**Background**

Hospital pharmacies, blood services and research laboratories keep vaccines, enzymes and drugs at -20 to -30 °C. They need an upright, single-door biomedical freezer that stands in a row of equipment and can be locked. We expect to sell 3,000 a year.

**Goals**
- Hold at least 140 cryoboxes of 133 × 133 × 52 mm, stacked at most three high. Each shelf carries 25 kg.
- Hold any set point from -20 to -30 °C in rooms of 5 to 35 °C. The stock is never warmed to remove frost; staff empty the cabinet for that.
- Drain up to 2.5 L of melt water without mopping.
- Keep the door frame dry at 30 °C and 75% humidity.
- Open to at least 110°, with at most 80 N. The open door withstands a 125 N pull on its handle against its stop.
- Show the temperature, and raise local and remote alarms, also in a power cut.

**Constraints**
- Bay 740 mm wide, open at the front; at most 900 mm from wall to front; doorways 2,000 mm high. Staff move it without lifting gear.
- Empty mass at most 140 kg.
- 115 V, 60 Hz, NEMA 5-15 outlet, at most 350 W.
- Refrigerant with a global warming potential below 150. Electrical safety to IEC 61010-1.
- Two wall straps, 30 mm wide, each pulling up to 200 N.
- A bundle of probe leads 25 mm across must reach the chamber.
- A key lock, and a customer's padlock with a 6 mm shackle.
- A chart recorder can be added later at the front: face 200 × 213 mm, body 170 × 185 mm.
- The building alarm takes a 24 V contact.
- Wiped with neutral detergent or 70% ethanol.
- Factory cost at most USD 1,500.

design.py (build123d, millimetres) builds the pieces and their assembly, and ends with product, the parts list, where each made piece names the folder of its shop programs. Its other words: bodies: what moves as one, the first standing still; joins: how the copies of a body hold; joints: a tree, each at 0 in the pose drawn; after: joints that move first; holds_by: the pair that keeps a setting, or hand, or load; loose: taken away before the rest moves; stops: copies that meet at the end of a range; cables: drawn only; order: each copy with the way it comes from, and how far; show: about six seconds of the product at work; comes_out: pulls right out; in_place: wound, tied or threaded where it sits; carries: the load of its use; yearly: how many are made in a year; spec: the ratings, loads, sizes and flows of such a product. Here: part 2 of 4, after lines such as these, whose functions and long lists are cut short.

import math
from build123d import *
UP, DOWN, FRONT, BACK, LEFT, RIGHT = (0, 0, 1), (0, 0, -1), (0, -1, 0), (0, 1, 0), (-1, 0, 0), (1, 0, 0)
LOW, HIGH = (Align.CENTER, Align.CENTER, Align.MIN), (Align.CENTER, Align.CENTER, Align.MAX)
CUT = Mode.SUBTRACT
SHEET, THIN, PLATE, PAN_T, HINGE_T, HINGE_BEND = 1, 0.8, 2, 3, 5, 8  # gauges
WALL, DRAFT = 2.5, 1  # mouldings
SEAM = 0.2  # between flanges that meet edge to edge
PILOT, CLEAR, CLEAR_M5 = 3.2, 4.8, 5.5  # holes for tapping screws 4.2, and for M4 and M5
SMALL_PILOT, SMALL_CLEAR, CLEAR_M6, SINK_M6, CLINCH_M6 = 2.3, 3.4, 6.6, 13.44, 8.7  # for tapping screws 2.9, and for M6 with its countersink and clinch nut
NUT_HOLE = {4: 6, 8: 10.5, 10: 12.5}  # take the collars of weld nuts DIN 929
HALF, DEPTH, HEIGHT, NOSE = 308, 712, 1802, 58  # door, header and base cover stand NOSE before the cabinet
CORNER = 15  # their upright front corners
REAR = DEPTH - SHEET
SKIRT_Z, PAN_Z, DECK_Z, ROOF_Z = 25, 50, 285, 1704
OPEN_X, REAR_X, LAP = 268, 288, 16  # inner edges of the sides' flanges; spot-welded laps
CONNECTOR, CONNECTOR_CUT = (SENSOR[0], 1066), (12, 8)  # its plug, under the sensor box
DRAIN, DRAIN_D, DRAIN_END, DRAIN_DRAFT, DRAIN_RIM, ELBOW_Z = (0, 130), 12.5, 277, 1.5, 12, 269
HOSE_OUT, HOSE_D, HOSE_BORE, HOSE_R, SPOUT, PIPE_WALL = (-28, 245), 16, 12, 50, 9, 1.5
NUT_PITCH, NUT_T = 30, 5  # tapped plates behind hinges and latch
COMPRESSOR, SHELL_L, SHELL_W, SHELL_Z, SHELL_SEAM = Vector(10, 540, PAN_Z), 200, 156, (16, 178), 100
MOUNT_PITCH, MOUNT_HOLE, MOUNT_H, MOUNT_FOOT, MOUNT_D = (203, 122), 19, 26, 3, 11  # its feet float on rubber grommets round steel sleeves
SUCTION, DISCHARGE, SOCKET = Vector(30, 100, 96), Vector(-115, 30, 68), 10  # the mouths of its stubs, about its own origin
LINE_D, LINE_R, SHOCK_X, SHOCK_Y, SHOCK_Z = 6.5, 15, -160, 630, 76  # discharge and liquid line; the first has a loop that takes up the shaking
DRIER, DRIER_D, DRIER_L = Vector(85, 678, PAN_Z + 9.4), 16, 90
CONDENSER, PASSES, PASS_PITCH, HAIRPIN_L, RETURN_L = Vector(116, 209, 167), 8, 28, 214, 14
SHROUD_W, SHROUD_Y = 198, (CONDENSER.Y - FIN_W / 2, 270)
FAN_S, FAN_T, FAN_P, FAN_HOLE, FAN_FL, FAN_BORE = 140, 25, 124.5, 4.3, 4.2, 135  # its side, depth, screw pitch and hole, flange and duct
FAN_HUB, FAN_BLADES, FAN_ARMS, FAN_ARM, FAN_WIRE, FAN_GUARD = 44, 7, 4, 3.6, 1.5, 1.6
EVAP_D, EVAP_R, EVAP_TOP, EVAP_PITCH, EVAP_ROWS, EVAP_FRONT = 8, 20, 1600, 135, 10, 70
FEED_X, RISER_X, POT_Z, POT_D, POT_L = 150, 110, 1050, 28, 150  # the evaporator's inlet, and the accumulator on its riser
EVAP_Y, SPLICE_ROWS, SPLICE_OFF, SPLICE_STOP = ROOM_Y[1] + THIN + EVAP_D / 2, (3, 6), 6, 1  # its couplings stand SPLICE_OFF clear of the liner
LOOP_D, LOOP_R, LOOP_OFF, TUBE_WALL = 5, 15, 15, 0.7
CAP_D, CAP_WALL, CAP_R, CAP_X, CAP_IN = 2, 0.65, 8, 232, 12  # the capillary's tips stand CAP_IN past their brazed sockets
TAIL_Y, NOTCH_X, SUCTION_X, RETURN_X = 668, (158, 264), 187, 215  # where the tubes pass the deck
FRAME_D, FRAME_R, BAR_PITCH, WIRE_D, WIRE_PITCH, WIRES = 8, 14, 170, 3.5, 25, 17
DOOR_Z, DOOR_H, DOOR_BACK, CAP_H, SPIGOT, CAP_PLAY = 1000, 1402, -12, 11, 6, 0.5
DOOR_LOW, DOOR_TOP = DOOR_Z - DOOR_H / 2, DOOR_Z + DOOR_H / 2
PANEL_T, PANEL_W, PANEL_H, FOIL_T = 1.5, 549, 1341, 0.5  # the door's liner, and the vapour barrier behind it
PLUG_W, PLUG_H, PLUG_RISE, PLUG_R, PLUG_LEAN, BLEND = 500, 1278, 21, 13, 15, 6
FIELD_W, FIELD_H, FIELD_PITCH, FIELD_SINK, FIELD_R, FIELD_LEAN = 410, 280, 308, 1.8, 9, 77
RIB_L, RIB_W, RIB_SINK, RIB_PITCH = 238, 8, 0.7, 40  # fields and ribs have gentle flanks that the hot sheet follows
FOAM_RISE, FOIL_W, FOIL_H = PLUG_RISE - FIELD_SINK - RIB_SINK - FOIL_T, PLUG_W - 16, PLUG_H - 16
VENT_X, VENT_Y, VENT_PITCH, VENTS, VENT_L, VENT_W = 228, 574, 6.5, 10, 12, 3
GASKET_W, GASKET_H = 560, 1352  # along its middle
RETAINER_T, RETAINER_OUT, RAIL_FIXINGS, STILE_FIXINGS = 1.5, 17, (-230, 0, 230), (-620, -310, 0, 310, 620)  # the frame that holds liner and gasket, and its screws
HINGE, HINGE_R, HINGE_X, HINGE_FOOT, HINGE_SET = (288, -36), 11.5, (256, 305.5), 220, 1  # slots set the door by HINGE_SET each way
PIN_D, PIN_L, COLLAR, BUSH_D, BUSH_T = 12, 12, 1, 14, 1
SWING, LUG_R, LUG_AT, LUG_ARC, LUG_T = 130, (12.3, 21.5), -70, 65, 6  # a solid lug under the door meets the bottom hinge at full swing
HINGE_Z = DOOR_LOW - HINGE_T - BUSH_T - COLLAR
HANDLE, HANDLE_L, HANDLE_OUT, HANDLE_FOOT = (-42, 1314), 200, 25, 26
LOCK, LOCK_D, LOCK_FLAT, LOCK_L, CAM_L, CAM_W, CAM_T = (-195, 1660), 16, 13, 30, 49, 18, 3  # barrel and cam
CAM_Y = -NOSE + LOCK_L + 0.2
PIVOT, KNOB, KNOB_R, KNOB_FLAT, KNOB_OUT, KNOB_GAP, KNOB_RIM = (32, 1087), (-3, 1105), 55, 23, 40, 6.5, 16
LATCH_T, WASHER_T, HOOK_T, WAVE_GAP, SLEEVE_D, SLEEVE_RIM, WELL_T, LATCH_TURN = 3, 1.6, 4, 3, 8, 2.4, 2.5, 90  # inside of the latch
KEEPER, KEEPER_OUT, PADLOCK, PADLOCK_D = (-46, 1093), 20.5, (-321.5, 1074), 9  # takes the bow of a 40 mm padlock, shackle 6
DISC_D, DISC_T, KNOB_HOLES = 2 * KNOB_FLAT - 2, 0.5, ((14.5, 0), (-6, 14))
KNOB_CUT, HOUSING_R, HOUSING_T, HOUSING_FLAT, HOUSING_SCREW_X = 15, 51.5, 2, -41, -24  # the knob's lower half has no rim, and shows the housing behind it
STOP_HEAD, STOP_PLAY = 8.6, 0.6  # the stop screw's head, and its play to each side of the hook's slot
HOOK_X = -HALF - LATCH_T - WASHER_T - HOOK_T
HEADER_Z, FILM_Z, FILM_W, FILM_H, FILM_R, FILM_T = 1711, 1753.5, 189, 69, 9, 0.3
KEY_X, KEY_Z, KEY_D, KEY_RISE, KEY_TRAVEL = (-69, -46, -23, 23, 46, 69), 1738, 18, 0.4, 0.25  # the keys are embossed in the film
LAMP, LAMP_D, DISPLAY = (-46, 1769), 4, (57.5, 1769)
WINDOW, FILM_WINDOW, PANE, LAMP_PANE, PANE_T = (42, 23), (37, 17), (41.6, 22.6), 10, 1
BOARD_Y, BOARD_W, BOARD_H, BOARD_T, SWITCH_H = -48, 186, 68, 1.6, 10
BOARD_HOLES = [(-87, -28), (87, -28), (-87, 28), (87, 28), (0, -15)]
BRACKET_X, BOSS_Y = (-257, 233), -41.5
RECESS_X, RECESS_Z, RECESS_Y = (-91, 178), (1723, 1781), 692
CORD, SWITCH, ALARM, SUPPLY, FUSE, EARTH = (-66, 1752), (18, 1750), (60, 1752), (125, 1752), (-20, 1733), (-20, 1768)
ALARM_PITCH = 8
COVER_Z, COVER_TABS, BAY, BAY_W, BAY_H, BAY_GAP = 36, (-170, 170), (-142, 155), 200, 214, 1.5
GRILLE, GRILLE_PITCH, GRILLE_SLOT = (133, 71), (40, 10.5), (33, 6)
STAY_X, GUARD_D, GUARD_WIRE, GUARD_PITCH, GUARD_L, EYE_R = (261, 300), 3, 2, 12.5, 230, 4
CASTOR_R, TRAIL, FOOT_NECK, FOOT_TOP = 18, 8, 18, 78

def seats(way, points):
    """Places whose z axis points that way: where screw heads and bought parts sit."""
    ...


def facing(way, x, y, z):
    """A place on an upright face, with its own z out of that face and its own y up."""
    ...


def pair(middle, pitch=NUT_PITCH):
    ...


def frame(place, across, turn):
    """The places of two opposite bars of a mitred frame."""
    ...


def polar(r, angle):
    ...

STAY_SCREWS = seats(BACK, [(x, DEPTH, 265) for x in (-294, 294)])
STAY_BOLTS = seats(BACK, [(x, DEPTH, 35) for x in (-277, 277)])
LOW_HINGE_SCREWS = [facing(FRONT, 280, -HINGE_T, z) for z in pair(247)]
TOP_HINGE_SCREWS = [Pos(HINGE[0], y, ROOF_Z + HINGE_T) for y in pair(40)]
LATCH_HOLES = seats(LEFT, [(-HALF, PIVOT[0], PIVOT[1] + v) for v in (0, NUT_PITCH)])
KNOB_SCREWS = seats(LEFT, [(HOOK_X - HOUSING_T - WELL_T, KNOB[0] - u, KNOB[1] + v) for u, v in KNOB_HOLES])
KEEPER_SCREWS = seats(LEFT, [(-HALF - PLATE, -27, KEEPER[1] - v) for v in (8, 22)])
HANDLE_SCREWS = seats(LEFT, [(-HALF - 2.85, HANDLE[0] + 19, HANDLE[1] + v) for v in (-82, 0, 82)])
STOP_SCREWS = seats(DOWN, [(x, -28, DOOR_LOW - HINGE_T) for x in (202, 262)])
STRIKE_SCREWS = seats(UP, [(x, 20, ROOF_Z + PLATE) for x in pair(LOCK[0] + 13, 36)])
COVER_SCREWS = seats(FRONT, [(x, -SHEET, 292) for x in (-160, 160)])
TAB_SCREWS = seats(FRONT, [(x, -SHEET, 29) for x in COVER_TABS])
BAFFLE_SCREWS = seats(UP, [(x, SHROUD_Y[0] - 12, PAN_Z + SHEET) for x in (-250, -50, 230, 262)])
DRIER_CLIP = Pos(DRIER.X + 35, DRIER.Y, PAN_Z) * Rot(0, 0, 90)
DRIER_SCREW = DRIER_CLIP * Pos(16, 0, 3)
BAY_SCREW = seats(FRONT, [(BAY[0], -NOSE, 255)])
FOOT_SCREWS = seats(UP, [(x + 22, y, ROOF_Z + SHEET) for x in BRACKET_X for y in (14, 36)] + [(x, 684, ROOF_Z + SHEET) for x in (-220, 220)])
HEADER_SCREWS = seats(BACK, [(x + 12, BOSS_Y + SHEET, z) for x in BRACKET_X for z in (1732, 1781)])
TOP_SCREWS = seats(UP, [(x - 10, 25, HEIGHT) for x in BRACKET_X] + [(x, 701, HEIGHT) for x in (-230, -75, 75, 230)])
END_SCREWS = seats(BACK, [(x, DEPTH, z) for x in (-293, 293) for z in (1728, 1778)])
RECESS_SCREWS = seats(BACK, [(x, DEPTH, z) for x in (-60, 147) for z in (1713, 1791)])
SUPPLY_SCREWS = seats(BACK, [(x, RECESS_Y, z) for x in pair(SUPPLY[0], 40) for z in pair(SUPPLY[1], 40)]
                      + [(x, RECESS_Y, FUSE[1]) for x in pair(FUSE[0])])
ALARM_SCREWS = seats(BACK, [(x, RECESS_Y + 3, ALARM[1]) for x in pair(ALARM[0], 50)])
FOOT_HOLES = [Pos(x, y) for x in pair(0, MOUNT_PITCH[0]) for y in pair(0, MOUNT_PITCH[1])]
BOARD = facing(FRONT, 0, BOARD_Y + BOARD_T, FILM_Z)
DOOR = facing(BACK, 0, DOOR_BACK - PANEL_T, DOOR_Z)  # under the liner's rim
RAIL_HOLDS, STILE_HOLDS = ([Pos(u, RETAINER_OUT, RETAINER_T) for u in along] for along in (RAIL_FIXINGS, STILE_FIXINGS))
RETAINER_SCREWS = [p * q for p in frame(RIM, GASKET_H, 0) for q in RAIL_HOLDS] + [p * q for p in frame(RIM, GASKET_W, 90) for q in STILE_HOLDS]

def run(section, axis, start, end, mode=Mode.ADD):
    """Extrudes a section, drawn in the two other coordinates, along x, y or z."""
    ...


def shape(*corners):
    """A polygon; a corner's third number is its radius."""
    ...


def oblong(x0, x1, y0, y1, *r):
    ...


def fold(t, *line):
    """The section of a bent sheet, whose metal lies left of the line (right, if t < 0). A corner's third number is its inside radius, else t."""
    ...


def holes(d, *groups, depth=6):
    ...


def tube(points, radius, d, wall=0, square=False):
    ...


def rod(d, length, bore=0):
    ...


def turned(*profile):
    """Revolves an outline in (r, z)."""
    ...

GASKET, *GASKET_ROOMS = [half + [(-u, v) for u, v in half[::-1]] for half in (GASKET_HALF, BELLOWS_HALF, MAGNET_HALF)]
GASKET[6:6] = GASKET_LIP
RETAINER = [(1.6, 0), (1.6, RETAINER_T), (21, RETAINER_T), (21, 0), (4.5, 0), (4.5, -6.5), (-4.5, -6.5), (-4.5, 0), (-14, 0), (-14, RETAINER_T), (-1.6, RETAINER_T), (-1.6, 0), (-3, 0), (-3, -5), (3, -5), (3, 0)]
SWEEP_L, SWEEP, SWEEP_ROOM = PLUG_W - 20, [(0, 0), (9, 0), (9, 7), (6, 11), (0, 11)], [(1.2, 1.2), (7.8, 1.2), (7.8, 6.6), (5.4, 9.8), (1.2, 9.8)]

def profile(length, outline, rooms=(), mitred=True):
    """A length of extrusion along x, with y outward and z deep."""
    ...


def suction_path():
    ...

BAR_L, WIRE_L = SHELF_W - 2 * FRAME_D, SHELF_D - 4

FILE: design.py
def make_shelf_wire():
    return rod(WIRE_D, WIRE_L)


# ---------------------------------------------------------------- Door
def nose(inset, back, *r):
    """The plan of the door, header or base cover."""
    x, y = HALF - inset, inset - NOSE
    return shape((-x, y, CORNER - inset), (x, y, CORNER - inset), (x, back, *r), (-x, back, *r))


def lock_hole(grow):
    with BuildSketch() as hole:
        Circle(LOCK_D / 2 + grow)
        Rectangle(LOCK_FLAT + 2 * grow, 2 * LOCK_D, mode=Mode.INTERSECT)
    return hole.face()


def make_door_pan():
    r = CORNER - THIN
    with BuildPart() as pan:
        run(fold(THIN, (-REAR_X, DOOR_BACK), (-HALF, DOOR_BACK), (-HALF, -NOSE, r), (HALF, -NOSE, r), (HALF, DOOR_BACK), (REAR_X, DOOR_BACK)), "z", DOOR_LOW + CAP_H, DOOR_TOP - CAP_H)
        run(Pos(*LOCK) * lock_hole(0.1), "y", -NOSE, -NOSE + THIN, CUT)
        holes(PILOT, HANDLE_SCREWS, KEEPER_SCREWS)
        holes(SMALL_PILOT, RETAINER_SCREWS)
    return pan.part


def make_door_stiffener():  # takes the stop's screws, and leads its blow into the pan and the foam
    y, z, slope = THIN - NOSE, DOOR_LOW + WALL, 18
    with BuildPart() as stiffener:
        run(fold(-PLATE, (-20, z), (y + slope, z), (y, z + slope), (y, z + 70)), "x", 40, 275)
        holes(CLINCH_M6, STOP_SCREWS, depth=12)
    return stiffener.part


def cap_room():
    with BuildPart() as room:
        extrude(Pos(0, 0, -SPIGOT) * nose(WALL, DOOR_BACK - WALL, 3), SPIGOT + CAP_H - WALL, dir=UP, taper=DRAFT)
        fillet(room.edges().group_by(Axis.Z)[-1], WALL / 2)
    return room.part


CAP_HOLES = seats(BACK, [(x, DOOR_BACK, GASKET_H / 2 + RETAINER_OUT - DOOR_H / 2 + CAP_H) for x in RAIL_FIXINGS])


def cap_pad(x):
    return oblong(*pair(x, 5.9), DOOR_BACK - 6.5, DOOR_BACK - 1.5, 1)


def door_cap():
    """About its seam with the pan, z = 0."""
    inset, deep, boss = THIN + CAP_PLAY, PIN_L + 2, BUSH_D / 2 + 2
    with BuildPart() as cap:
        extrude(nose(0, DOOR_BACK - SEAM, 3), CAP_H, dir=UP, taper=DRAFT)
        fillet(cap.edges().group_by(Axis.Z)[-1], 1)
        extrude(nose(inset, DOOR_BACK - inset, 2), SPIGOT, dir=DOWN, taper=DRAFT)
        add(cap_room(), mode=CUT)
        add(Pos(*HINGE, CAP_H) * turned((0, -1), (boss + 2, -1), (boss + 2, -WALL), (boss + 0.3, -WALL, WALL / 2), (boss, -deep - 2), (0, -deep - 2)))
        add(Pos(*HINGE, CAP_H - deep) * rod(BUSH_D - 0.05, deep), mode=CUT)  # seat of the plain bush 12 x 14, which the pin's collar keeps in
        for x in RAIL_FIXINGS:  # pads for the retainer's screws
            extrude(Pos(0, 0, CAP_H - 1) * cap_pad(x), CAP_H, dir=DOWN, taper=DRAFT)
        holes(SMALL_PILOT, CAP_HOLES, depth=8)
    return cap.part


def make_top_cap():
    with BuildPart() as cap:
        add(door_cap())
        run(oblong(LOCK[0] - 12, LOCK[0] + 42, CAM_Y - 1.5, CAM_Y + CAM_T + 0.6, 2), "z", 0, CAP_H, CUT)  # backs the lock's cam
    return cap.part


def make_bottom_cap():
    with BuildPart() as cap:
        add(door_cap())
        holes(CLEAR_M6, [Pos(p.position.X, p.position.Y, CAP_H) for p in STOP_SCREWS], depth=4)
        mirror(about=Plane.XY, mode=Mode.REPLACE)
    return cap.part


def door_form(t, width=PANEL_W, height=PANEL_H):
    """All that lies under the door liner (t = 0), or under its face."""
    under, top = PANEL_T - t, t + PLUG_RISE
    plug, step = (under * math.tan(math.radians(45 - lean / 2)) for lean in (PLUG_LEAN, FIELD_LEAN))  # the sheet's share at each slope
    with BuildPart() as form:
        run(oblong(*pair(0, width), *pair(0, height)), "z", -10, t)
        with BuildSketch(Plane.XY.offset(t)):
            RectangleRounded(PLUG_W - 2 * plug, PLUG_H - 2 * plug, PLUG_R - plug)
        extrude(amount=PLUG_RISE, taper=PLUG_LEAN)
        fillet(form.faces().filter_by(Plane.XY).sort_by(Axis.Z)[1].inner_wires()[0].edges(), BLEND + under)
        fillet(form.edges().group_by(Axis.Z)[-1], BLEND + t)
        with BuildSketch(Plane.XY.offset(top)):
            with GridLocations(1, FIELD_PITCH, 1, 4):
                RectangleRounded(FIELD_W + 2 * step, FIELD_H + 2 * step, FIELD_R + step)
        extrude(amount=-FIELD_SINK, taper=FIELD_LEAN, mode=CUT)
        with BuildSketch(Plane.XY.offset(top - FIELD_SINK)):
            with GridLocations(RIB_PITCH, FIELD_PITCH, 9, 4):
                SlotOverall(RIB_L + 2 * step, RIB_W + 2 * step, rotation=90)
        extrude(amount=-RIB_SINK, taper=FIELD_LEAN, mode=CUT)
    return form.part


VENT_ROWS = [(x, y) for x in (-VENT_X, VENT_X) for y in (-VENT_Y, 0, VENT_Y)]


def make_door_liner():
    with BuildPart() as liner:
        add(door_form(PANEL_T))
        add(door_form(0), mode=CUT)
        with BuildSketch(Plane.XY.offset(PLUG_RISE - 1)):
            with Locations(*VENT_ROWS):
                with GridLocations(1, VENT_PITCH, 1, VENTS):
                    SlotOverall(VENT_L, VENT_W)
        extrude(amount=4, mode=CUT)
    return liner.part


CASE = (LOCK[0] - 24, LOCK[0] + CAM_L + 9, LOCK[1] - 23, DOOR_TOP - WALL, -21.5)  # the lock case: x0, x1, z0, z1, and y of its back
CASE_WALL, CASE_LEAN = 1.5, 4
HATCH, HATCH_W, HATCH_H, HATCH_LAP = (LOCK[0] + 17, LOCK[1]), 62, 27, 4  # in its back: nut and cam come out here, once the door's liner is off


def case_body(inset):
    """It runs on past the case's open top."""
    x0, x1, z0, z1, back = CASE
    with BuildPart() as body:
        extrude(Pos(0, THIN - NOSE) * (Plane.XZ * oblong(x0 + inset, x1 - inset, z0 + inset, z1 + 20, 8 - inset)), back - inset + NOSE - THIN, dir=BACK, taper=CASE_LEAN)
        fillet(body.edges().group_by(Axis.Y)[-1], 2.3 - inset)
    return body.part


def case_step():
    """Clears the top cap's wall."""
    return Solid.extrude_taper(Pos(0, THIN - NOSE) * (Plane.XZ * oblong(CASE[0] - 5, CASE[1] + 5, DOOR_TOP - CAP_H - SPIGOT - 1.5, DOOR_TOP + 25)), Vector(0, WALL + 0.8, 0), CASE_LEAN)


def hatch(grow):
    return oblong(*pair(HATCH[0], HATCH_W + 2 * grow), *pair(HATCH[1], HATCH_H + 2 * grow), 4)


def make_lock_case():  # keeps the foam off the cam
    z1, back = CASE[3:]
    with BuildPart() as case:
        add(case_body(0))
        add(case_body(CASE_WALL), mode=CUT)
        split(bisect_by=Plane((0, THIN - NOSE, z1)).rotated((-DRAFT, 0, 0)), keep=Keep.BOTTOM)
        add(case_step(), mode=CUT)
        run(hatch(0), "y", back - 2, back, CUT)
    return case.part


def make_lock_seal():  # self-adhesive, over the hatch
    with BuildPart() as seal:
        run(hatch(HATCH_LAP), "y", CASE[4], CASE[4] + 1)
    return seal.part


def make_door_foam():  # polyurethane, poured into the open pan and shaped by the fixture's lid
    end, back = DOOR_H / 2 - CAP_H - SPIGOT, CASE[4]
    with BuildPart() as foam:
        run(nose(WALL + 0.5, DOOR_BACK - WALL - 0.5, 3), "z", DOOR_LOW + WALL, DOOR_TOP - WALL)
        chamfer(foam.edges().group_by(Axis.Z)[0] + foam.edges().group_by(Axis.Z)[-1], 1)
        run(nose(THIN, DOOR_BACK - THIN, THIN), "z", DOOR_Z - end, DOOR_Z + end)
        extrude(DOOR * oblong(-REAR_X, REAR_X, -end, end), PANEL_T, dir=BACK, mode=CUT)
        with BuildSketch(Plane(DOOR)):
            RectangleRounded(PLUG_W - 2 * PANEL_T, PLUG_H - 2 * PANEL_T, PLUG_R)
        extrude(amount=FOAM_RISE, taper=PLUG_LEAN)
        for across, length, turn in ((GASKET_H, GASKET_W, 0), (GASKET_W, GASKET_H, 90)):  # the retainer's groove
            add([p * profile(length, [(-5.5, 0), (5.5, 0), (5, -6), (-5, -6)]) for p in frame(DOOR, across, turn)], mode=CUT)
        add(case_body(0), mode=CUT)
        extrude(Pos(0, back) * (Plane.XZ * hatch(HATCH_LAP + 0.5)), 12, dir=BACK, taper=-3, mode=CUT)
        add(make_door_stiffener(), mode=CUT)
        for x in RAIL_FIXINGS:
            for z in (DOOR_LOW, DOOR_TOP - CAP_H - 1):
                run(cap_pad(x), "z", z, z + CAP_H + 1, CUT)
        holes(BUSH_D + 6, [Pos(*HINGE, z) for z in (DOOR_LOW, DOOR_TOP)], depth=PIN_L + 4)
        holes(12, STOP_SCREWS, depth=17)
    return foam.part


def make_vapour_barrier():  # stuck on the foam, behind the liner's vents
    with BuildPart() as foil:
        run(oblong(*pair(0, FOIL_W), *pair(0, FOIL_H), 8), "z", 0, FOIL_T)
    return foil.part


def retainer(length, fixings):
    with BuildPart() as bar:
        add(profile(length, RETAINER))
        holes(SMALL_CLEAR, fixings)
    return bar.part


def make_retainer_rail():
    return retainer(GASKET_W, RAIL_HOLDS)


def make_retainer_stile():
    return retainer(GASKET_H, STILE_HOLDS)


def make_gasket_rail():
    return profile(GASKET_W, GASKET, GASKET_ROOMS)


def make_gasket_stile():
    return profile(GASKET_H, GASKET, GASKET_ROOMS)


def make_sweep_seal():
    return profile(SWEEP_L, SWEEP, [SWEEP_ROOM], mitred=False)


def handle_body(inset, back):
    """About the middle of its front edge on the door: x outward from back, y up, z rearward. Its rim ends at z = 8."""
    half = HANDLE_L / 2 - inset
    with BuildPart() as body:
        with BuildSketch(Plane.XY.offset(8)) as outline:
            with BuildLine():
                ThreePointArc((16 - inset, -half), (HANDLE_OUT - inset, 0), (16 - inset, half))
                Polyline((16 - inset, half), (back, half), (back, -half), (16 - inset, -half))
            make_face()
            fillet(outline.vertices().group_by(Axis.X)[-1], 8 - inset)
            fillet(outline.vertices().group_by(Axis.X)[0], 4.5 - inset)
        extrude(amount=inset - 8, taper=2)
        fillet(body.edges().group_by(Axis.Z)[0], 1.5 * WALL - inset)
    return body.part


def handle_room():
    return handle_body(WALL, 3)


def make_handle():
    with BuildPart() as handle:
        add(handle_body(0, -6))
        add(handle_room(), mode=CUT)
        run(shape((-1, 8), (3, 8), (2.7, HANDLE_FOOT), (-1, HANDLE_FOOT)), "y", 1 - HANDLE_L / 2, HANDLE_L / 2 - 1)
        for s in (-1, 1):  # draft at the foot's ends
            run(shape((s * (HANDLE_L / 2 - 1), 8), (s * (HANDLE_L / 2 - 3), HANDLE_FOOT), (s * HANDLE_L, HANDLE_FOOT)), "x", -1, 4, CUT)
        run(shape((-7, 0), (0.09, 0), (0, 8), (0.19, HANDLE_FOOT), (-7, HANDLE_FOOT)), "y", -HANDLE_L, HANDLE_L, CUT)  # draft on the door's side
        holes(CLEAR, [HANDLE_AT.inverse() * p for p in HANDLE_SCREWS], depth=3)
    return handle.part


HANDLE_AT = facing(BACK, -HALF, *HANDLE)


def make_keeper():
    y, z = KEEPER
    with BuildPart() as keeper:
        run(fold(-PLATE, (-HALF, -18), (-HALF, y), (-HALF - KEEPER_OUT, y)), "z", z - 30, z)
        run(shape((-HALF - 7, z - 25), (-HALF - KEEPER_OUT, z - 25), (-HALF - KEEPER_OUT, z - 42, 4), (-HALF - 7, z - 42, 4)), "y", y, y + PLATE)
        fillet(keeper.edges().filter_by(Axis.Y).group_by(Axis.Z)[-1].sort_by(Axis.X)[0], 4)
        holes(CLEAR, KEEPER_SCREWS)
        holes(PADLOCK_D, [facing(FRONT, PADLOCK[0], y, PADLOCK[1])])
    return keeper.part


def make_door_stop():
    x, y, front = HINGE[0] + 14, -15, 0.5 - NOSE
    with BuildPart() as stop:
        run(shape((190, front, 3), (x, front, 9), (x, y, 9), (190, y, 3)), "z", DOOR_LOW - HINGE_T, DOOR_LOW)
        holes(BUSH_D, [Pos(*HINGE, DOOR_LOW)])
        with Locations(*STOP_SCREWS):
            CounterSinkHole(CLEAR_M6 / 2, SINK_M6 / 2, counter_sink_angle=90)
    return stop.part


def make_stop_lug():
    with BuildPart() as lug:
        with BuildSketch():
            Circle(LUG_R[1])
            Circle(LUG_R[0], mode=CUT)
            add(shape((0, 0), polar(40, LUG_AT - LUG_ARC), polar(40, LUG_AT)), mode=Mode.INTERSECT)
        extrude(amount=LUG_T)
    return lug.part


def make_bottom_hinge():
    left, right = (x - HINGE[0] for x in HINGE_X)
    root, shoulder = -HINGE[1] - HINGE_T - HINGE_BEND, polar(LUG_R[1] + 1, LUG_AT + SWING)  # the lug meets the face from the nose to this shoulder
    with BuildPart() as hinge:
        run(fold(-HINGE_T, (-2 * HINGE_BEND, HINGE_Z), (0, HINGE_Z, HINGE_BEND), (0, HINGE_FOOT)), "x", *HINGE_X)
        with BuildSketch(Plane((*HINGE, HINGE_Z))):
            Circle(HINGE_R)
            add(shape((left, root), (left, 16, 5), (-7.9, -8.3), (0, 0), shoulder, (right, shoulder[1]), (right, root)))
            Circle((PIN_D + SEAM) / 2, mode=CUT)
        extrude(amount=-HINGE_T)
        with BuildSketch(*LOW_HINGE_SCREWS):
            SlotOverall(CLEAR_M5 + 2 * HINGE_SET, CLEAR_M5, rotation=90)
        extrude(amount=-HINGE_T, mode=CUT)
    return hinge.part


def make_top_hinge():
    with BuildPart() as hinge:
        with BuildSketch(Plane((*HINGE, ROOF_Z))):
            SlotCenterPoint((0, 47), (0, 0), 2 * HINGE_R)
            Circle((PIN_D + SEAM) / 2, mode=CUT)
        extrude(amount=HINGE_T)
        with BuildSketch(*TOP_HINGE_SCREWS):
            SlotOverall(CLEAR_M5 + 2 * HINGE_SET, CLEAR_M5, rotation=90)
        extrude(amount=-HINGE_T, mode=CUT)
    return hinge.part


# (r, z) from the tip back: journal for the bush, collar, and the shank, whose chamfer takes the weld
JOURNAL_R, SEAT_R = PIN_D / 2 - 0.03, PIN_D / 2
PIN = [(JOURNAL_R - 0.8, COLLAR + PIN_L), (JOURNAL_R, COLLAR + PIN_L - 0.8), (JOURNAL_R, COLLAR), (9, COLLAR), (9, 0), (SEAT_R, 0), (SEAT_R, 2 - HINGE_T), (SEAT_R - 2, -HINGE_T)]


def make_hinge_pin():
    return turned((0, PIN[0][1]), *PIN, (0, PIN[-1][1]))


def make_strike():
    x = LOCK[0]
    with BuildPart() as strike:
        run(oblong(x - 20, x + 43, -40, 30, 4), "z", ROOF_Z, ROOF_Z + PLATE)
        run(oblong(x - 12, x + 34, CAM_Y - 2, CAM_Y + CAM_T + 3, 2), "z", ROOF_Z, ROOF_Z + PLATE, CUT)
        holes(CLEAR, STRIKE_SCREWS)
    return strike.part


def make_lock_cam():
    with BuildPart() as cam:
        with BuildSketch():
            SlotCenterPoint((0, (CAM_L - CAM_W / 2) / 2), (0, 0), CAM_W)
            RectangleRounded(6.1, 6.1, 1, mode=CUT)  # on the square of the lock's plug
        extrude(amount=CAM_T)
    return cam.part


# ---------------------------------------------------------------- Latch
def make_latch_base():
    with BuildPart() as base:
        run(oblong(PIVOT[0] - 22, PIVOT[0] + 11, PIVOT[1] - 11, PIVOT[1] + NUT_PITCH + 11, 10), "x", -HALF - LATCH_T, -HALF)
        holes(CLEAR_M5, LATCH_HOLES)
    return base.part


SLEEVE_L = WASHER_T + HOOK_T + WAVE_GAP
SLEEVE = [(3.7, 0), (SLEEVE_D / 2, 0.3), (SLEEVE_D / 2, SLEEVE_L), (8, SLEEVE_L), (8, SLEEVE_L + SLEEVE_RIM)]


def make_latch_sleeve():
    return turned((CLEAR_M5 / 2, 0), *SLEEVE, (CLEAR_M5 / 2, SLEEVE_L + SLEEVE_RIM))


def make_latch_hook():
    """Its finger is an arc about the pivot, so that the door's pull can't turn it; the tip's ramp draws the door in."""
    reach, short = math.dist(PIVOT, KEEPER), math.degrees(STOP_PLAY / NUT_PITCH)
    with BuildPart() as hook:
        with BuildSketch(Plane.YZ.offset(HOOK_X)):
            with Locations(PIVOT):
                add(shape((12, -12, 12), (12, 43, 14), (-74, 43, 10), (-86, 24, 10), (-86, -16, 2), (-81, -16, 1), (-reach, 0), (-70, 0), (-70, 11), (-42, 11, 3), (-42, -12, 6)))
                add(Face(Wire.make_circle(reach)) & oblong(-90, -70, -1, 11), mode=CUT)
                Circle(SLEEVE_D / 2 + 0.1, mode=CUT)
                SlotArc(Edge.make_circle(NUT_PITCH, start_angle=90 + short, end_angle=90 + LATCH_TURN - short), STOP_HEAD + 2 * STOP_PLAY, mode=CUT)  # its ends meet the stop screw's head
        extrude(amount=HOOK_T)
        holes(4, KNOB_SCREWS, depth=WELL_T + HOUSING_T + HOOK_T)
    return hook.part


KNOB_AT = facing(LEFT, -HALF - KNOB_GAP, *KNOB)
WELLS, HOUSING_Z = [Pos(*u) for u in KNOB_HOLES], -HOOK_X - HALF - KNOB_GAP
WELL_FLOOR = HOUSING_Z + HOUSING_T
PADLOCK_HOLE = KNOB_AT.inverse() * facing(FRONT, PADLOCK[0], -NOSE - 0.5, PADLOCK[1])
HOUSING_SCREW = facing(FRONT, HOUSING_SCREW_X, HOUSING_FLAT - 0.15, 9.5)


def knob_body(inset):
    """About the middle of its rim: x forward, y up, z outward. The square corner takes the padlock."""
    r, top = KNOB_R - inset, KNOB_OUT - KNOB_GAP - DISC_T - inset
    with BuildPart() as body:
        add(turned((0, 0), (r, 0), (r - 0.4, KNOB_RIM + 1.5 - 0.6 * inset, 3 - 0.8 * inset), (KNOB_FLAT - 0.3 * inset, top), (0, top)))
        extrude(oblong(10, r + 0.5, inset - 42, -inset, 2.5 - 0.6 * inset), KNOB_RIM + 2 - inset, dir=UP, taper=DRAFT)
    return body.part


def knob_cutaway():
    """Takes the rim off from the padlock's corner round to the rear; the keeper comes in here."""
    return Solid.extrude_taper(oblong(-2 * KNOB_R, KNOB_R - WALL, -2 * KNOB_R, -4), Vector(0, 0, KNOB_CUT), 5)


def knob_ribs():  # tie the screws' wells to the cone
    with BuildPart() as ribs:
        for well in KNOB_HOLES:
            for axis, at in zip("yx", well):
                run(shape((at - 0.5, 6), (at + 0.5, 6), (at + 0.8, KNOB_OUT), (at - 0.8, KNOB_OUT)), axis, -KNOB_R, KNOB_R)
        add(turned((0, 6), (KNOB_FLAT, 6), (KNOB_R - 10, KNOB_RIM + 4.5), (KNOB_FLAT, KNOB_OUT - KNOB_GAP - 1.5), (0, KNOB_OUT - KNOB_GAP - 1.5)), mode=Mode.INTERSECT)
    return ribs.part

def make_latch_knob():
    top, floor, inside = KNOB_OUT - KNOB_GAP - DISC_T, WELL_FLOOR, HOUSING_FLAT + HOUSING_T
    with BuildPart() as knob:
        run(shape((KNOB_FLAT + 2, 0), (64, 0), (63, KNOB_RIM + 2, 6), (KNOB_FLAT + 2, top - 1)), "y", -3, 3)  # the finger fin
        run(shape((-2, 0), (-1.2, top), (1.2, top), (2, 0)), "x", 0, 70, Mode.INTERSECT)
        add(knob_body(0))
        add([knob_body(WALL), knob_cutaway()], mode=CUT)
        add(knob_ribs())
        for well in WELLS:  # for the screws, under the cap
            add(well * turned((0, floor), (6.3, floor), (6.8, top - 1), (0, top - 1)))
            add(well * turned((0, floor), (2.25, floor), (2.25, floor + WELL_T), (4.4, floor + WELL_T), (4.9, top), (0, top)), mode=CUT)
        lug = extrude(Pos(0, 0, floor + 1.5) * oblong(*pair(HOUSING_SCREW_X, 6), inside, inside + 6, 1), top, dir=UP, taper=-DRAFT, mode=Mode.PRIVATE)
        add(lug & knob_body(1))  # takes the housing's screw
        holes(SMALL_PILOT, [HOUSING_SCREW], depth=10)
        holes(PADLOCK_D, [PADLOCK_HOLE], depth=4)
    return knob.part


def housing_body(inset):
    """In the knob's frame: flat below, and notched for the keeper."""
    r, front, low = HOUSING_R - inset, 38 - inset, HOUSING_FLAT + inset
    with BuildPart() as body:
        with BuildSketch(Plane.XY.offset(HOUSING_Z + inset)) as outline:
            add(shape((-60, low), (front, low), (front, inset - 7, 3 + inset), (60, inset - 7), (60, 60), (-60, 60)))
            Circle(r, mode=Mode.INTERSECT)
            fillet([v for v in outline.vertices() if v.Y < -1 and abs(math.hypot(v.X, v.Y) - r) < 0.01], 5 - inset)
        extrude(amount=KNOB_CUT - 0.5 - HOUSING_Z - inset, taper=-DRAFT)
        fillet(body.edges().group_by(Axis.Z)[0], 3 - inset)
    return body.part


def make_latch_housing():
    """The knob's back: a dish that lies on the hook, under the same two screws."""
    with BuildPart() as housing:
        add(housing_body(0))
        add(housing_body(HOUSING_T), mode=CUT)
        with BuildSketch(Plane.XY.offset(HOUSING_Z)):  # clears the pivot and the stop screw
            with Locations((KNOB[0] - PIVOT[0], PIVOT[1] - KNOB[1])):
                Circle(8.7)
                SlotArc(Edge.make_circle(NUT_PITCH, start_angle=0, end_angle=LATCH_TURN), STOP_HEAD + 2.4)
        extrude(amount=HOUSING_T, mode=CUT)
        holes(4.5, WELLS)
        holes(SMALL_CLEAR, [HOUSING_SCREW], depth=2.5)
    return housing.part


def make_latch_cap():
    return rod(DISC_D, DISC_T)


# ---------------------------------------------------------------- Header and top box
def header_body(inset):
    with BuildPart() as body:
        extrude(Plane.XZ * oblong(inset - HALF, HALF - inset, HEADER_Z + inset, HEIGHT - inset), NOSE - inset, dir=FRONT, taper=0.6)
        fillet(body.faces().sort_by(Axis.Y)[0].edges().filter_by(Axis.Z), CORNER - inset)
        fillet(body.faces().sort_by(Axis.Y)[0].edges().filter_by(Axis.X), 3.5 - inset)
    return body.part


def film_outline(grow):
    return oblong(*pair(0, FILM_W + 2 * grow), *pair(0, FILM_H + 2 * grow), FILM_R + grow)


FILM_AT = facing(FRONT, 0, FILM_T - NOSE, FILM_Z)
KEYS, DOME = [Pos(x, KEY_Z - FILM_Z) for x in KEY_X], Solid.make_cone(KEY_D / 2, KEY_D / 2 - KEY_RISE, KEY_RISE)


def windows(lamp, display):
    with BuildSketch(Plane(FILM_AT)) as openings:
        with Locations((LAMP[0], LAMP[1] - FILM_Z)):
            Circle(lamp / 2)
        with Locations((DISPLAY[0], DISPLAY[1] - FILM_Z)):
            RectangleRounded(*display, 1)
    return openings.sketch


def make_header():
    with BuildPart() as header:
        add(header_body(0))
        add(header_body(WALL), mode=CUT)
        extrude(FILM_AT * film_outline(0.3), FILM_T, dir=FRONT, mode=CUT)
        extrude(windows(LAMP_PANE + 0.4, WINDOW), 3, both=True, mode=CUT)
        holes(KEY_D, [FILM_AT * p for p in KEYS], depth=3)
        for places, d, pilot, deep in (([BOARD * Pos(*p, BOARD_T) for p in BOARD_HOLES], 6, SMALL_PILOT, 8.4), ([p * Pos(0, 0, -SHEET) * Rot(180, 0, 0) for p in HEADER_SCREWS], 8, PILOT, 14.5)):
            for p in places:  # screw bosses
                rise = p.position.Y + NOSE - WALL + 0.5
                add(p * turned((0, 0), (d / 2, 0), (d / 2 + 0.2, rise), (0, rise)))
                add(p * Solid.make_cone(pilot / 2 + 0.07, pilot / 2 - 0.07, deep), mode=CUT)
    return header.part


def make_panel_film():
    """Bonded all over; clear panes, bonded behind it, shut its two windows."""
    with BuildPart() as film:
        extrude(FILM_AT * film_outline(0), FILM_T, dir=FRONT)
        add([FILM_AT * p * Pos(0, 0, FILM_T) * DOME for p in KEYS])
        add([FILM_AT * p * DOME for p in KEYS], mode=CUT)
        extrude(windows(LAMP_D, FILM_WINDOW), 1, both=True, mode=CUT)
    return film.part


def make_display_window():
    with BuildPart() as window:
        run(oblong(*pair(0, PANE[0]), *pair(0, PANE[1]), 1), "z", 0, PANE_T)
    return window.part


def make_lamp_window():
    return rod(LAMP_PANE, PANE_T)


def make_control_board():
    with BuildPart() as board:
        run(oblong(*pair(0, BOARD_W), *pair(0, BOARD_H)), "z", 0, BOARD_T)
        holes(3.2, [Pos(*p) for p in BOARD_HOLES])
    return board.part


def make_header_bracket():
    top = HEIGHT - SHEET
    with BuildPart() as bracket:
        run(fold(SHEET, (30, ROOF_Z + SHEET), (1, ROOF_Z + SHEET), (1, top), (-18, top)), "y", 5, 45)
        run(fold(SHEET, (0, 10), (0, BOSS_Y), (22, BOSS_Y)), "z", HEADER_Z + 9, HEIGHT - 9)
        with Locations((-BRACKET_X[0], 0, 0)):
            holes(CLEAR, FOOT_SCREWS[:2], HEADER_SCREWS[:2])
            holes(PILOT, TOP_SCREWS[:1])
    return bracket.part


def make_top_cover():
    with BuildPart() as cover:
        run(fold(-SHEET, (-HALF, ROOF_Z), (-HALF, HEIGHT), (HALF, HEIGHT), (HALF, ROOF_Z)), "y", 0, REAR - 2)
        for s in (-1, 1):
            run(fold(s * SHEET, (s * HALF, REAR - LAP), (s * HALF, REAR), (s * 284, REAR)), "z", ROOF_Z + 3, HEIGHT - 5)
        holes(CLEAR, TOP_SCREWS)
        holes(PILOT, END_SCREWS)
    return cover.part


def make_rear_plate():
    top = HEIGHT - SHEET
    with BuildPart() as plate:
        run(oblong(2 - HALF, HALF - 2, ROOF_Z + 2, top - 2), "y", REAR, DEPTH)
        run(fold(SHEET, (DEPTH - 36, ROOF_Z), (DEPTH, ROOF_Z), (DEPTH, top), (DEPTH - 20, top)), "x", -245, 245)
        run(oblong(*RECESS_X, *RECESS_Z, 2), "y", REAR, DEPTH, CUT)
        holes(CLEAR, END_SCREWS, RECESS_SCREWS, FOOT_SCREWS)
        holes(PILOT, TOP_SCREWS)
    return plate.part


def make_inlet_panel():
    (x0, x1), (z0, z1) = RECESS_X, RECESS_Z
    with BuildPart() as panel:
        run(fold(SHEET, (REAR, z0 - 16), (REAR, z0), (RECESS_Y, z0), (RECESS_Y, z1), (REAR, z1), (REAR, z1 + 16)), "x", x0 + 1, x1 - 1)
        run(fold(-SHEET, (x0, REAR - 1), (x0, RECESS_Y), (x1, RECESS_Y), (x1, REAR - 1)), "z", z0 + 1, z1 - 1)
        holes(PILOT, RECESS_SCREWS)
        holes(3.4, SUPPLY_SCREWS)
        holes(2.2, ALARM_SCREWS)
        holes(4, [facing(BACK, EARTH[0], RECESS_Y, EARTH[1])])
        run(oblong(*pair(ALARM[0], 38), *pair(ALARM[1], 7), 1), "y", RECESS_Y - SHEET, RECESS_Y, CUT)  # for the terminal's pins
        run(oblong(*pair(SWITCH[0], 13), *pair(SWITCH[1], 19.2)), "y", RECESS_Y - SHEET, RECESS_Y, CUT)  # rocker switch 19.2 x 13
        run(Pos(*CORD) * (Face(Wire.make_circle(7)) & oblong(-8, 8, -6.3, 6.3)), "y", RECESS_Y - SHEET, RECESS_Y, CUT)  # strain relief 14 x 12.6
    return panel.part


# ---------------------------------------------------------------- Base
def bay(grow):
    return oblong(*pair(BAY[0], BAY_W + 2 * grow), *pair(BAY[1], BAY_H + 2 * grow), 4 + grow)


def make_base_cover():
    r, flat = CORNER - SHEET, HALF - CORNER
    with BuildPart() as cover:
        run(fold(SHEET, (-HALF, -2), (-HALF, -NOSE, r), (HALF, -NOSE, r), (HALF, -2)), "z", COVER_Z, DECK_Z - 2)
        for s in (-1, 1):  # returns that bear on the cabinet
            run(fold(s * SHEET, (s * HALF, -LAP), (s * HALF, 0), (s * (HALF - LAP), 0)), "z", COVER_Z + 3, HINGE_FOOT - 5)
        run(fold(-SHEET, (-NOSE, DECK_Z - 10), (-NOSE, DECK_Z), (-10, DECK_Z)), "x", 3 - flat, flat - 3)
        run(fold(-SHEET, (-20, DECK_Z), (-SHEET, DECK_Z), (-SHEET, DECK_Z + 12)), "x", -200, 200)  # the lip that is screwed to the sill
        for x in COVER_TABS:  # screwed to the base pan
            run(fold(SHEET, (-NOSE, COVER_Z + 5), (-NOSE, COVER_Z - 2), (-SHEET, COVER_Z - 2), (-SHEET, SKIRT_Z - 4)), "x", *pair(x, 24))
        run(oblong(-HALF + 2, HALF - 2, 2 - NOSE, -3) & nose(2, 0), "z", DECK_Z - SHEET, DECK_Z)
        run(oblong(HINGE_X[0] - 2, HALF, -12, 0), "z", DECK_Z - SHEET, DECK_Z, CUT)  # clears the hinge
        run(bay(BAY_GAP), "y", -NOSE, SHEET - NOSE, CUT)
        with BuildSketch(Plane.XZ.offset(NOSE)):
            with Locations(GRILLE):
                with GridLocations(*GRILLE_PITCH, 7, 5):
                    SlotOverall(*GRILLE_SLOT)
        extrude(amount=-SHEET, mode=CUT)
        holes(CLEAR, COVER_SCREWS, TAB_SCREWS)
        holes(HOSE_D + 0.4, [facing(RIGHT, HALF, *HOSE_OUT)])
    return cover.part


def make_bay_frame():  # behind the recorder's blank
    low = BAY[1] - BAY_H / 2
    with BuildPart() as ledge:
        run(bay(11), "y", SHEET - NOSE, 2 * SHEET - NOSE)
        run(oblong(*pair(BAY[0], 176), low - 2, low + 201, 2), "y", SHEET - NOSE, 2 * SHEET - NOSE, CUT)
        holes(PILOT, BAY_SCREW)
    return ledge.part


def make_recorder_blank():
    low = BAY[1] - BAY_H / 2
    with BuildPart() as blank:
        run(oblong(*pair(BAY[0], BAY_W), low + 1, low + BAY_H, 4), "y", -NOSE, SHEET - NOSE)
        run(fold(SHEET, (-NOSE, low + 10), (-NOSE, low - 1), (10 - NOSE, low - 1)), "x", *pair(BAY[0], 170))  # tongue
        holes(CLEAR, BAY_SCREW)
    return blank.part


def make_rear_stay():
    with BuildPart() as stay:
        run(oblong(*STAY_X, SKIRT_Z, DECK_Z - SEAM, 1), "y", REAR, DEPTH)
        holes(CLEAR, STAY_SCREWS)
        holes(9, STAY_BOLTS)
        holes(4, [facing(BACK, 272, DEPTH, z) for z in (85, 235)])
    return stay.part


BAFFLE_SHIFT = 46  # the left one comes in so far aside, with its notch under the drain


def baffle(hand):
    """Shuts the machine room beside the condenser, so that the fan draws only from the front."""
    y, near, far = SHROUD_Y[0], CONDENSER.X + hand * (SHROUD_W / 2 - SHEET), hand * (HALF - 2)
    with BuildPart() as plate:
        run(fold(SHEET, (y - 20, PAN_Z), (y, PAN_Z), (y, PAN_Z + 24)), "x", near + hand * 4, hand * (HALF - 8))
        run(oblong(near, far, PAN_Z + 4, DECK_Z - 1, 2), "y", y - SHEET, y)
        run(oblong(*pair(DRAIN[0] - BAFFLE_SHIFT, DRAIN_D + 5), DRAIN_END - 2, DECK_Z + 5, 2), "y", y - SHEET, y, CUT)
        holes(CLEAR, BAFFLE_SCREWS)
    return plate.part


def make_left_baffle():
    return baffle(-1)


def make_right_baffle():
    return baffle(1)


def stay_path():
    """A wire with an eye round its screw, at the origin."""
    x = EYE_R + 0.25
    return [(x, -GUARD_L - 8, 0), (x, x, 0), (-x, x, 0), (-x, -7, 0)]


def make_guard_stay():
    return tube(stay_path(), EYE_R, GUARD_D)


def make_guard_bar():
    return rod(GUARD_D, GUARD_L)


def guard_path():
    x = STAY_X[0] - GUARD_WIRE
    return [(s * x * (-1) ** k, 0, k * GUARD_PITCH) for k in range(18) for s in (-1, 1)]


def make_guard_wire():
    return tube(guard_path(), EYE_R, GUARD_WIRE)


# ---------------------------------------------------------------- Bought parts
def make_screw(d, length, head, high, tapping=False):
    tip = (0.4, 0.8 * d) if tapping else (0.38 * d, 0.12 * d)
    return turned((0, high), (head / 2, high, 0.15 * head), (head / 2, 0), (d / 2, 0), (d / 2, tip[1] - length), (tip[0], -length), (0, -length))


def make_block(length, width, high):
    with BuildPart() as block:
        Box(length, width, high, align=LOW)
    return block.part


def make_hexagon(flats, high, bore=0, shank=None):
    with BuildPart() as hexagon:
        with BuildSketch():
            RegularPolygon(flats / 2, 6, major_radius=False)
        extrude(amount=high)
        if bore:
            Hole(bore / 2)
        if shank:
            Cylinder(shank[0] / 2, shank[1], align=HIGH)
    return hexagon.part


def make_weld_nut(d, flats, high, collar):
    with BuildPart() as nut:
        add(make_hexagon(flats, high, shank=(NUT_HOLE[d] - 0.1, collar)))
        Hole(d / 2)
    return nut.part


def make_eared_box(length, width, high, pitch, hole=CLEAR, ear=2):
    with BuildPart() as box:
        run(oblong(*pair(0, pitch + 3 * hole), *pair(0, width), 2), "z", 0, ear)
        run(oblong(*pair(0, length), *pair(0, width), 2), "z", 0, high)
        holes(hole, [Pos(u, 0) for u in pair(0, pitch)])
    return box.part


def make_tapped_box(length, width, high, taps):
    with BuildPart() as box:
        run(oblong(*pair(0, length), *pair(0, width), 1), "z", 0, high)
        holes(3, [Pos(*p) for p in taps])
    return box.part


def make_alarm_terminal():
    with BuildPart() as strip:
        add(make_eared_box(42, 14, 7, 50, 3.2, 3))
        with GridLocations(ALARM_PITCH, 1, 6, 1):
            Box(1, 14, 12, align=LOW)
        with GridLocations(ALARM_PITCH, 1, 5, 1):
            Cylinder(2.7, 9, align=LOW)
    return strip.part


def make_fan_frame():
    with BuildPart() as frame:
        with BuildSketch(Plane.XY, Plane.XY.offset(FAN_T - FAN_FL)):
            RectangleRounded(FAN_S, FAN_S, (FAN_S - FAN_P) * 0.42)
        extrude(amount=FAN_FL)
        with Locations((0, 0, FAN_T / 2)):
            Cylinder(FAN_S / 2 - 0.2, FAN_T)
            Cylinder(FAN_BORE / 2, FAN_T, mode=Mode.SUBTRACT)
        with Locations((0, 0, FAN_ARM / 2)):
            Cylinder(FAN_HUB / 2, FAN_ARM)  # motor's base, with the circuit board inside
        reach = (FAN_BORE + 1 - FAN_HUB) / 2 + 1
        for k in range(FAN_ARMS):
            with Locations(Location((0, 0, 0), (0, 0, 360 / FAN_ARMS * k - 90)) * Location((FAN_HUB / 2 - 1 + reach / 2, 0, FAN_ARM / 2))):
                Box(reach, 2 * FAN_WIRE + 1.4, FAN_ARM)
        with Locations(*[(x, y, FAN_T / 2) for x in (-FAN_P / 2, FAN_P / 2) for y in (-FAN_P / 2, FAN_P / 2)]):
            Cylinder(FAN_HOLE / 2, FAN_T, mode=Mode.SUBTRACT)
        with Locations((0, -FAN_HUB / 2 + 1 - FAN_S / 2, FAN_WIRE / 2)):
            Box(2 * FAN_WIRE + 0.1, FAN_S, FAN_WIRE + 0.1, mode=Mode.SUBTRACT)  # the leads' channel, out through the flange
    return frame.part


def make_fan_rotor():
    low, high = FAN_ARM + 0.4, FAN_T - 0.5
    tall, tip = high - low - 0.8, FAN_BORE / 2 - 0.012 * FAN_S - 0.1
    with BuildPart() as blade:
        for r, lean in ((FAN_HUB / 2 - 0.6, 48), (tip + 2, 28)):
            c, s = math.cos(math.radians(lean)), math.sin(math.radians(lean))
            half = tall / s / 2 * 0.94
            with BuildSketch(Plane((r, 0, (low + high) / 2), (0, c, s), (1, 0, 0))):
                with BuildLine():
                    ThreePointArc((-half, 0), (0, half * 0.14 + 0.5 + FAN_S / 150), (half, 0))
                    ThreePointArc((half, 0), (0, half * 0.14), (-half, 0))
                make_face()
        loft()
        with Locations((0, 0, (low + high) / 2)):
            Cylinder(tip, high - low, mode=Mode.INTERSECT)
    with BuildPart() as rotor:
        with Locations((0, 0, (low + high) / 2)):
            Cylinder(FAN_HUB / 2, high - low)
        fillet(rotor.edges().group_by(Axis.Z)[-1], FAN_HUB * 0.04)
        for k in range(FAN_BLADES):
            add(blade.part.rotate(Axis.Z, 360 / FAN_BLADES * k))
    return rotor.part


def make_fan_guard():
    with BuildPart() as guard:
        with BuildSketch():
            for r in range(67, 0, -9):
                Circle(r)
                Circle(r - FAN_GUARD, mode=CUT)
            with PolarLocations(0, 2, 45, 180):
                Rectangle(FAN_P * math.sqrt(2), FAN_GUARD)
            with GridLocations(FAN_P, FAN_P, 2, 2):
                Circle(4.5)
                Circle(2.6, mode=CUT)
        extrude(amount=-FAN_GUARD)
    return guard.part


def make_compressor():
    (low, top), (x, y) = SHELL_Z, (v / 2 for v in MOUNT_PITCH)
    with BuildPart() as pot:
        with BuildSketch(Plane.XY.offset(low)):
            SlotOverall(SHELL_L, SHELL_W)
        extrude(amount=top - low)
        fillet(pot.edges().group_by(Axis.Z)[-1], 60)
        fillet(pot.edges().group_by(Axis.Z)[0], 40)
        with BuildSketch(Plane.XY.offset(SHELL_SEAM + 5)):  # the welded seam of its two shells
            SlotOverall(SHELL_L + 5, SHELL_W + 5)
        extrude(amount=8)
        run(oblong(-x - 16, x + 16, -y - 16, y + 16, 16), "z", low, low + MOUNT_FOOT)
        holes(MOUNT_HOLE, FOOT_HOLES, depth=MOUNT_H)
        run(oblong(-32, 32, 60, 115, 5), "x", SHELL_L / 2 - 10, SHELL_L / 2 + 30)  # terminal box
        for way, mouth, d in ((FRONT, SUCTION, EVAP_D), (RIGHT, DISCHARGE, LINE_D)):
            add(facing(way, *mouth) * rod(d + 2, 40))
            holes(d + 0.1, [facing(way, *mouth)], depth=SOCKET)
        add(facing(BACK, -55, 60, SUCTION.Z) * rod(6.4, 70))  # charging stub, pinched and brazed shut
    return pot.part


def make_compressor_mount():
    bore, neck, low, top = MOUNT_D / 2 - 0.1, MOUNT_HOLE / 2, SHELL_Z[0], SHELL_Z[0] + MOUNT_FOOT
    return turned((bore, 0), (15, 0), (15, low, 2), (neck, low), (neck, top), (neck + 1.5, top), (neck - 1, MOUNT_H - 1), (bore, MOUNT_H - 1))


def make_drier():
    a, b, end = LOOP_D / 2 + 0.05, CAP_D / 2 + 0.05, -DRIER_L
    return turned((a, 0), (a + 1, 0), (a + 1, -12), (DRIER_D / 2, -20), (DRIER_D / 2, end + 20), (b + 1, end + 12), (b + 1, end), (b, end), (b, end + 13), (7, end + 21), (7, -21), (a, -13))


def make_drier_clip():
    with BuildPart() as clip:
        add(facing(BACK, 0, -6, DRIER.Z - PAN_Z) * rod(2 * (DRIER.Z - PAN_Z), 12))
        run(shape((0, -6), (22, -6, 4.8), (22, 6, 4.8), (0, 6)), "z", 0, 3)
        holes(DRIER_D - 0.06, [facing(BACK, 0, 0, DRIER.Z - PAN_Z)])
        holes(5.3, [DRIER_CLIP.inverse() * DRIER_SCREW])
    return clip.part


def make_accumulator():
    """The gas comes in through a standpipe, and the liquid stays round it."""
    a, r, top = EVAP_D / 2 + 0.05, POT_D / 2, POT_L
    return turned((a, 0), (a + 1, 0), (a + 1, 12), (r, 22), (r, top - 22), (a + 1, top - 12), (a + 1, top), (a, top), (a, top - 13), (r - 1, top - 23), (r - 1, 23), (a, 13),
                  (a, 100), (a - 0.7, 100), (a - 0.7, SOCKET), (a, SOCKET))


def make_coupling():
    a, stop = EVAP_D / 2 + 0.05, SPLICE_STOP / 2
    half = [(a - 0.7, stop), (a, stop), (a, stop + SOCKET), (a + 0.8, stop + SOCKET)]
    return turned(*half, *[(r, -z) for r, z in half[::-1]])


def make_reducer():
    a, b = EVAP_D / 2 + 0.05, CAP_D / 2 + 0.05
    return turned((a, 10), (a + 1, 10), (a + 1, -2), (b + 1, -6), (b + 1, -14), (b, -14), (b, -4), (a - 1, 0), (a, 0))


def make_suction_sleeve():  # against sweat
    *_, down, across, end = suction_path()
    return tube([(SUCTION_X, TAIL_Y, DECK_Z), down, across, Vector(end) + (0, SOCKET + 1, 0)], EVAP_R, EVAP_D + 10, 5)


def make_drain_elbow():
    drop = DECK_Z - ELBOW_Z
    with BuildPart() as elbow:
        add(turned((0, 0), (8.5, 0), (8.5, -drop - 7, 3), (0, -drop - 7)))
        add(facing(FRONT, 0, 0, -drop) * turned((0, 0), (6.2, 0), (6.2, 27), (5.5, 30), (0, 30)))
        add(turned((0, 0), (6.35, 0), (6.35, DRAIN_END - DECK_Z), (4.75, DRAIN_END - DECK_Z), (4.75, -drop - 4.75), (0, -drop - 4.75)), mode=CUT)
        add(facing(FRONT, 0, 0, -drop) * rod(9, 30), mode=CUT)
    return elbow.part


def make_drain_outlet():
    r = HOSE_BORE / 2
    return turned((r, SPOUT), (8, SPOUT), (8, 2), (11, 2, 1), (11, 0), (8, 0), (8, -12), (6.2, -12), (6.2, -29), (5.5, -32), (4.5, -32), (4.5, -8), (r, -4))


def make_drain_hose():
    """It falls all the way from the elbow to the outlet."""
    (x, back), (y, z) = DRAIN, HOSE_OUT
    return tube([(x, back - 10, ELBOW_Z), (x, back - 40, ELBOW_Z), (x, y, ELBOW_Z - 8), (HALF - 45, y, z), (HALF - 12, y, z)], HOSE_R, HOSE_D, (HOSE_D - HOSE_BORE) / 2)


def make_probe_connector():
    w, h = (v / 2 - 0.1 for v in CONNECTOR_CUT)
    with BuildPart() as connector:
        run(oblong(-w, w, -h, h), "z", -12, 16)
        run(oblong(-w - 2, w + 2, -h - 2, h + 2, 1), "z", 0, 2)
        run(shape((-w, -SHEET), (-w - 0.6, -1.1), (-w, -7), (w, -7), (w + 0.6, -1.1), (w, -SHEET)), "y", -2, 2)  # snap wedges
    return connector.part


def make_castor_stem():
    top = PAN_Z - PAN_T
    return turned((0, top + 14), (5, top + 14), (5, top), (9, top), (9, 44), (4, 44), (4, 30), (5, 30), (5, 28), (0, 28))


def make_castor_fork():
    with BuildPart() as fork:
        run(shape((-8, 44), (-8, 12, 4), (TRAIL + 8, 10, 6), (TRAIL + 8, 44)), "x", -6, 6)
        run(oblong(-14, 14, -10, TRAIL + 12, 6), "z", 38, 44)
        add(turned((0, 44), (4.1, 44), (4.1, 30.1), (5.1, 30.1), (5.1, 27.9), (0, 27.9)), mode=CUT)
        holes(6.2, [facing(RIGHT, 0, TRAIL, CASTOR_R)], depth=10)
    return fork.part


def make_castor_wheels():
    return turned((0, -14), (CASTOR_R, -14, 2), (CASTOR_R, -6.2), (3, -6.2), (3, 6.2), (CASTOR_R, 6.2), (CASTOR_R, 14, 2), (0, 14))


def make_levelling_foot():
    with BuildPart() as foot:
        add(turned((0, 0), (14, 0, 1), (14, 12, 3), (5, 13), (5, FOOT_TOP), (0, FOOT_TOP)))
        add(Pos(0, 0, FOOT_NECK - 8) * make_hexagon(17, 8))
    return foot.part


def make_lock_barrel():
    with BuildPart() as barrel:
        run(lock_hole(0), "z", -LOCK_L, 0)
        add(turned((0, 0), (10, 0), (10, 3, 2), (0, 3)))
        Hole(5.55)
    return barrel.part


def make_lock_plug():
    end = -LOCK_L - 0.2
    with BuildPart() as plug:
        add(turned((0, 3), (5.5, 3), (5.5, end), (0, end)))
        run(oblong(-3, 3, -3, 3, 1), "z", end - CAM_T, end)
        run(oblong(-1.1, 1.1, -3.8, 3.8), "z", -14, 3, CUT)  # keyway
        holes(4, [Pos(0, 0, end)], depth=8)
    return plug.part


def make_key_switch():
    with BuildPart() as body:
        Box(6, 6, 3.5, align=LOW)
        holes(3.7, [Pos(0, 0, 3.5)], depth=1.5)
    return body.part


def make_display():
    with BuildPart() as display:
        Box(37.6, 19, 8, align=LOW)
        with BuildSketch(Plane.XY.offset(8)):
            with GridLocations(12.7, 1, 3, 1):
                with GridLocations(1, 6.4, 1, 3):
                    Rectangle(5, 1.2)
                with GridLocations(6.8, 6.4, 2, 2):
                    Rectangle(1.2, 5)
        extrude(amount=-0.3, mode=CUT)
    return display.part
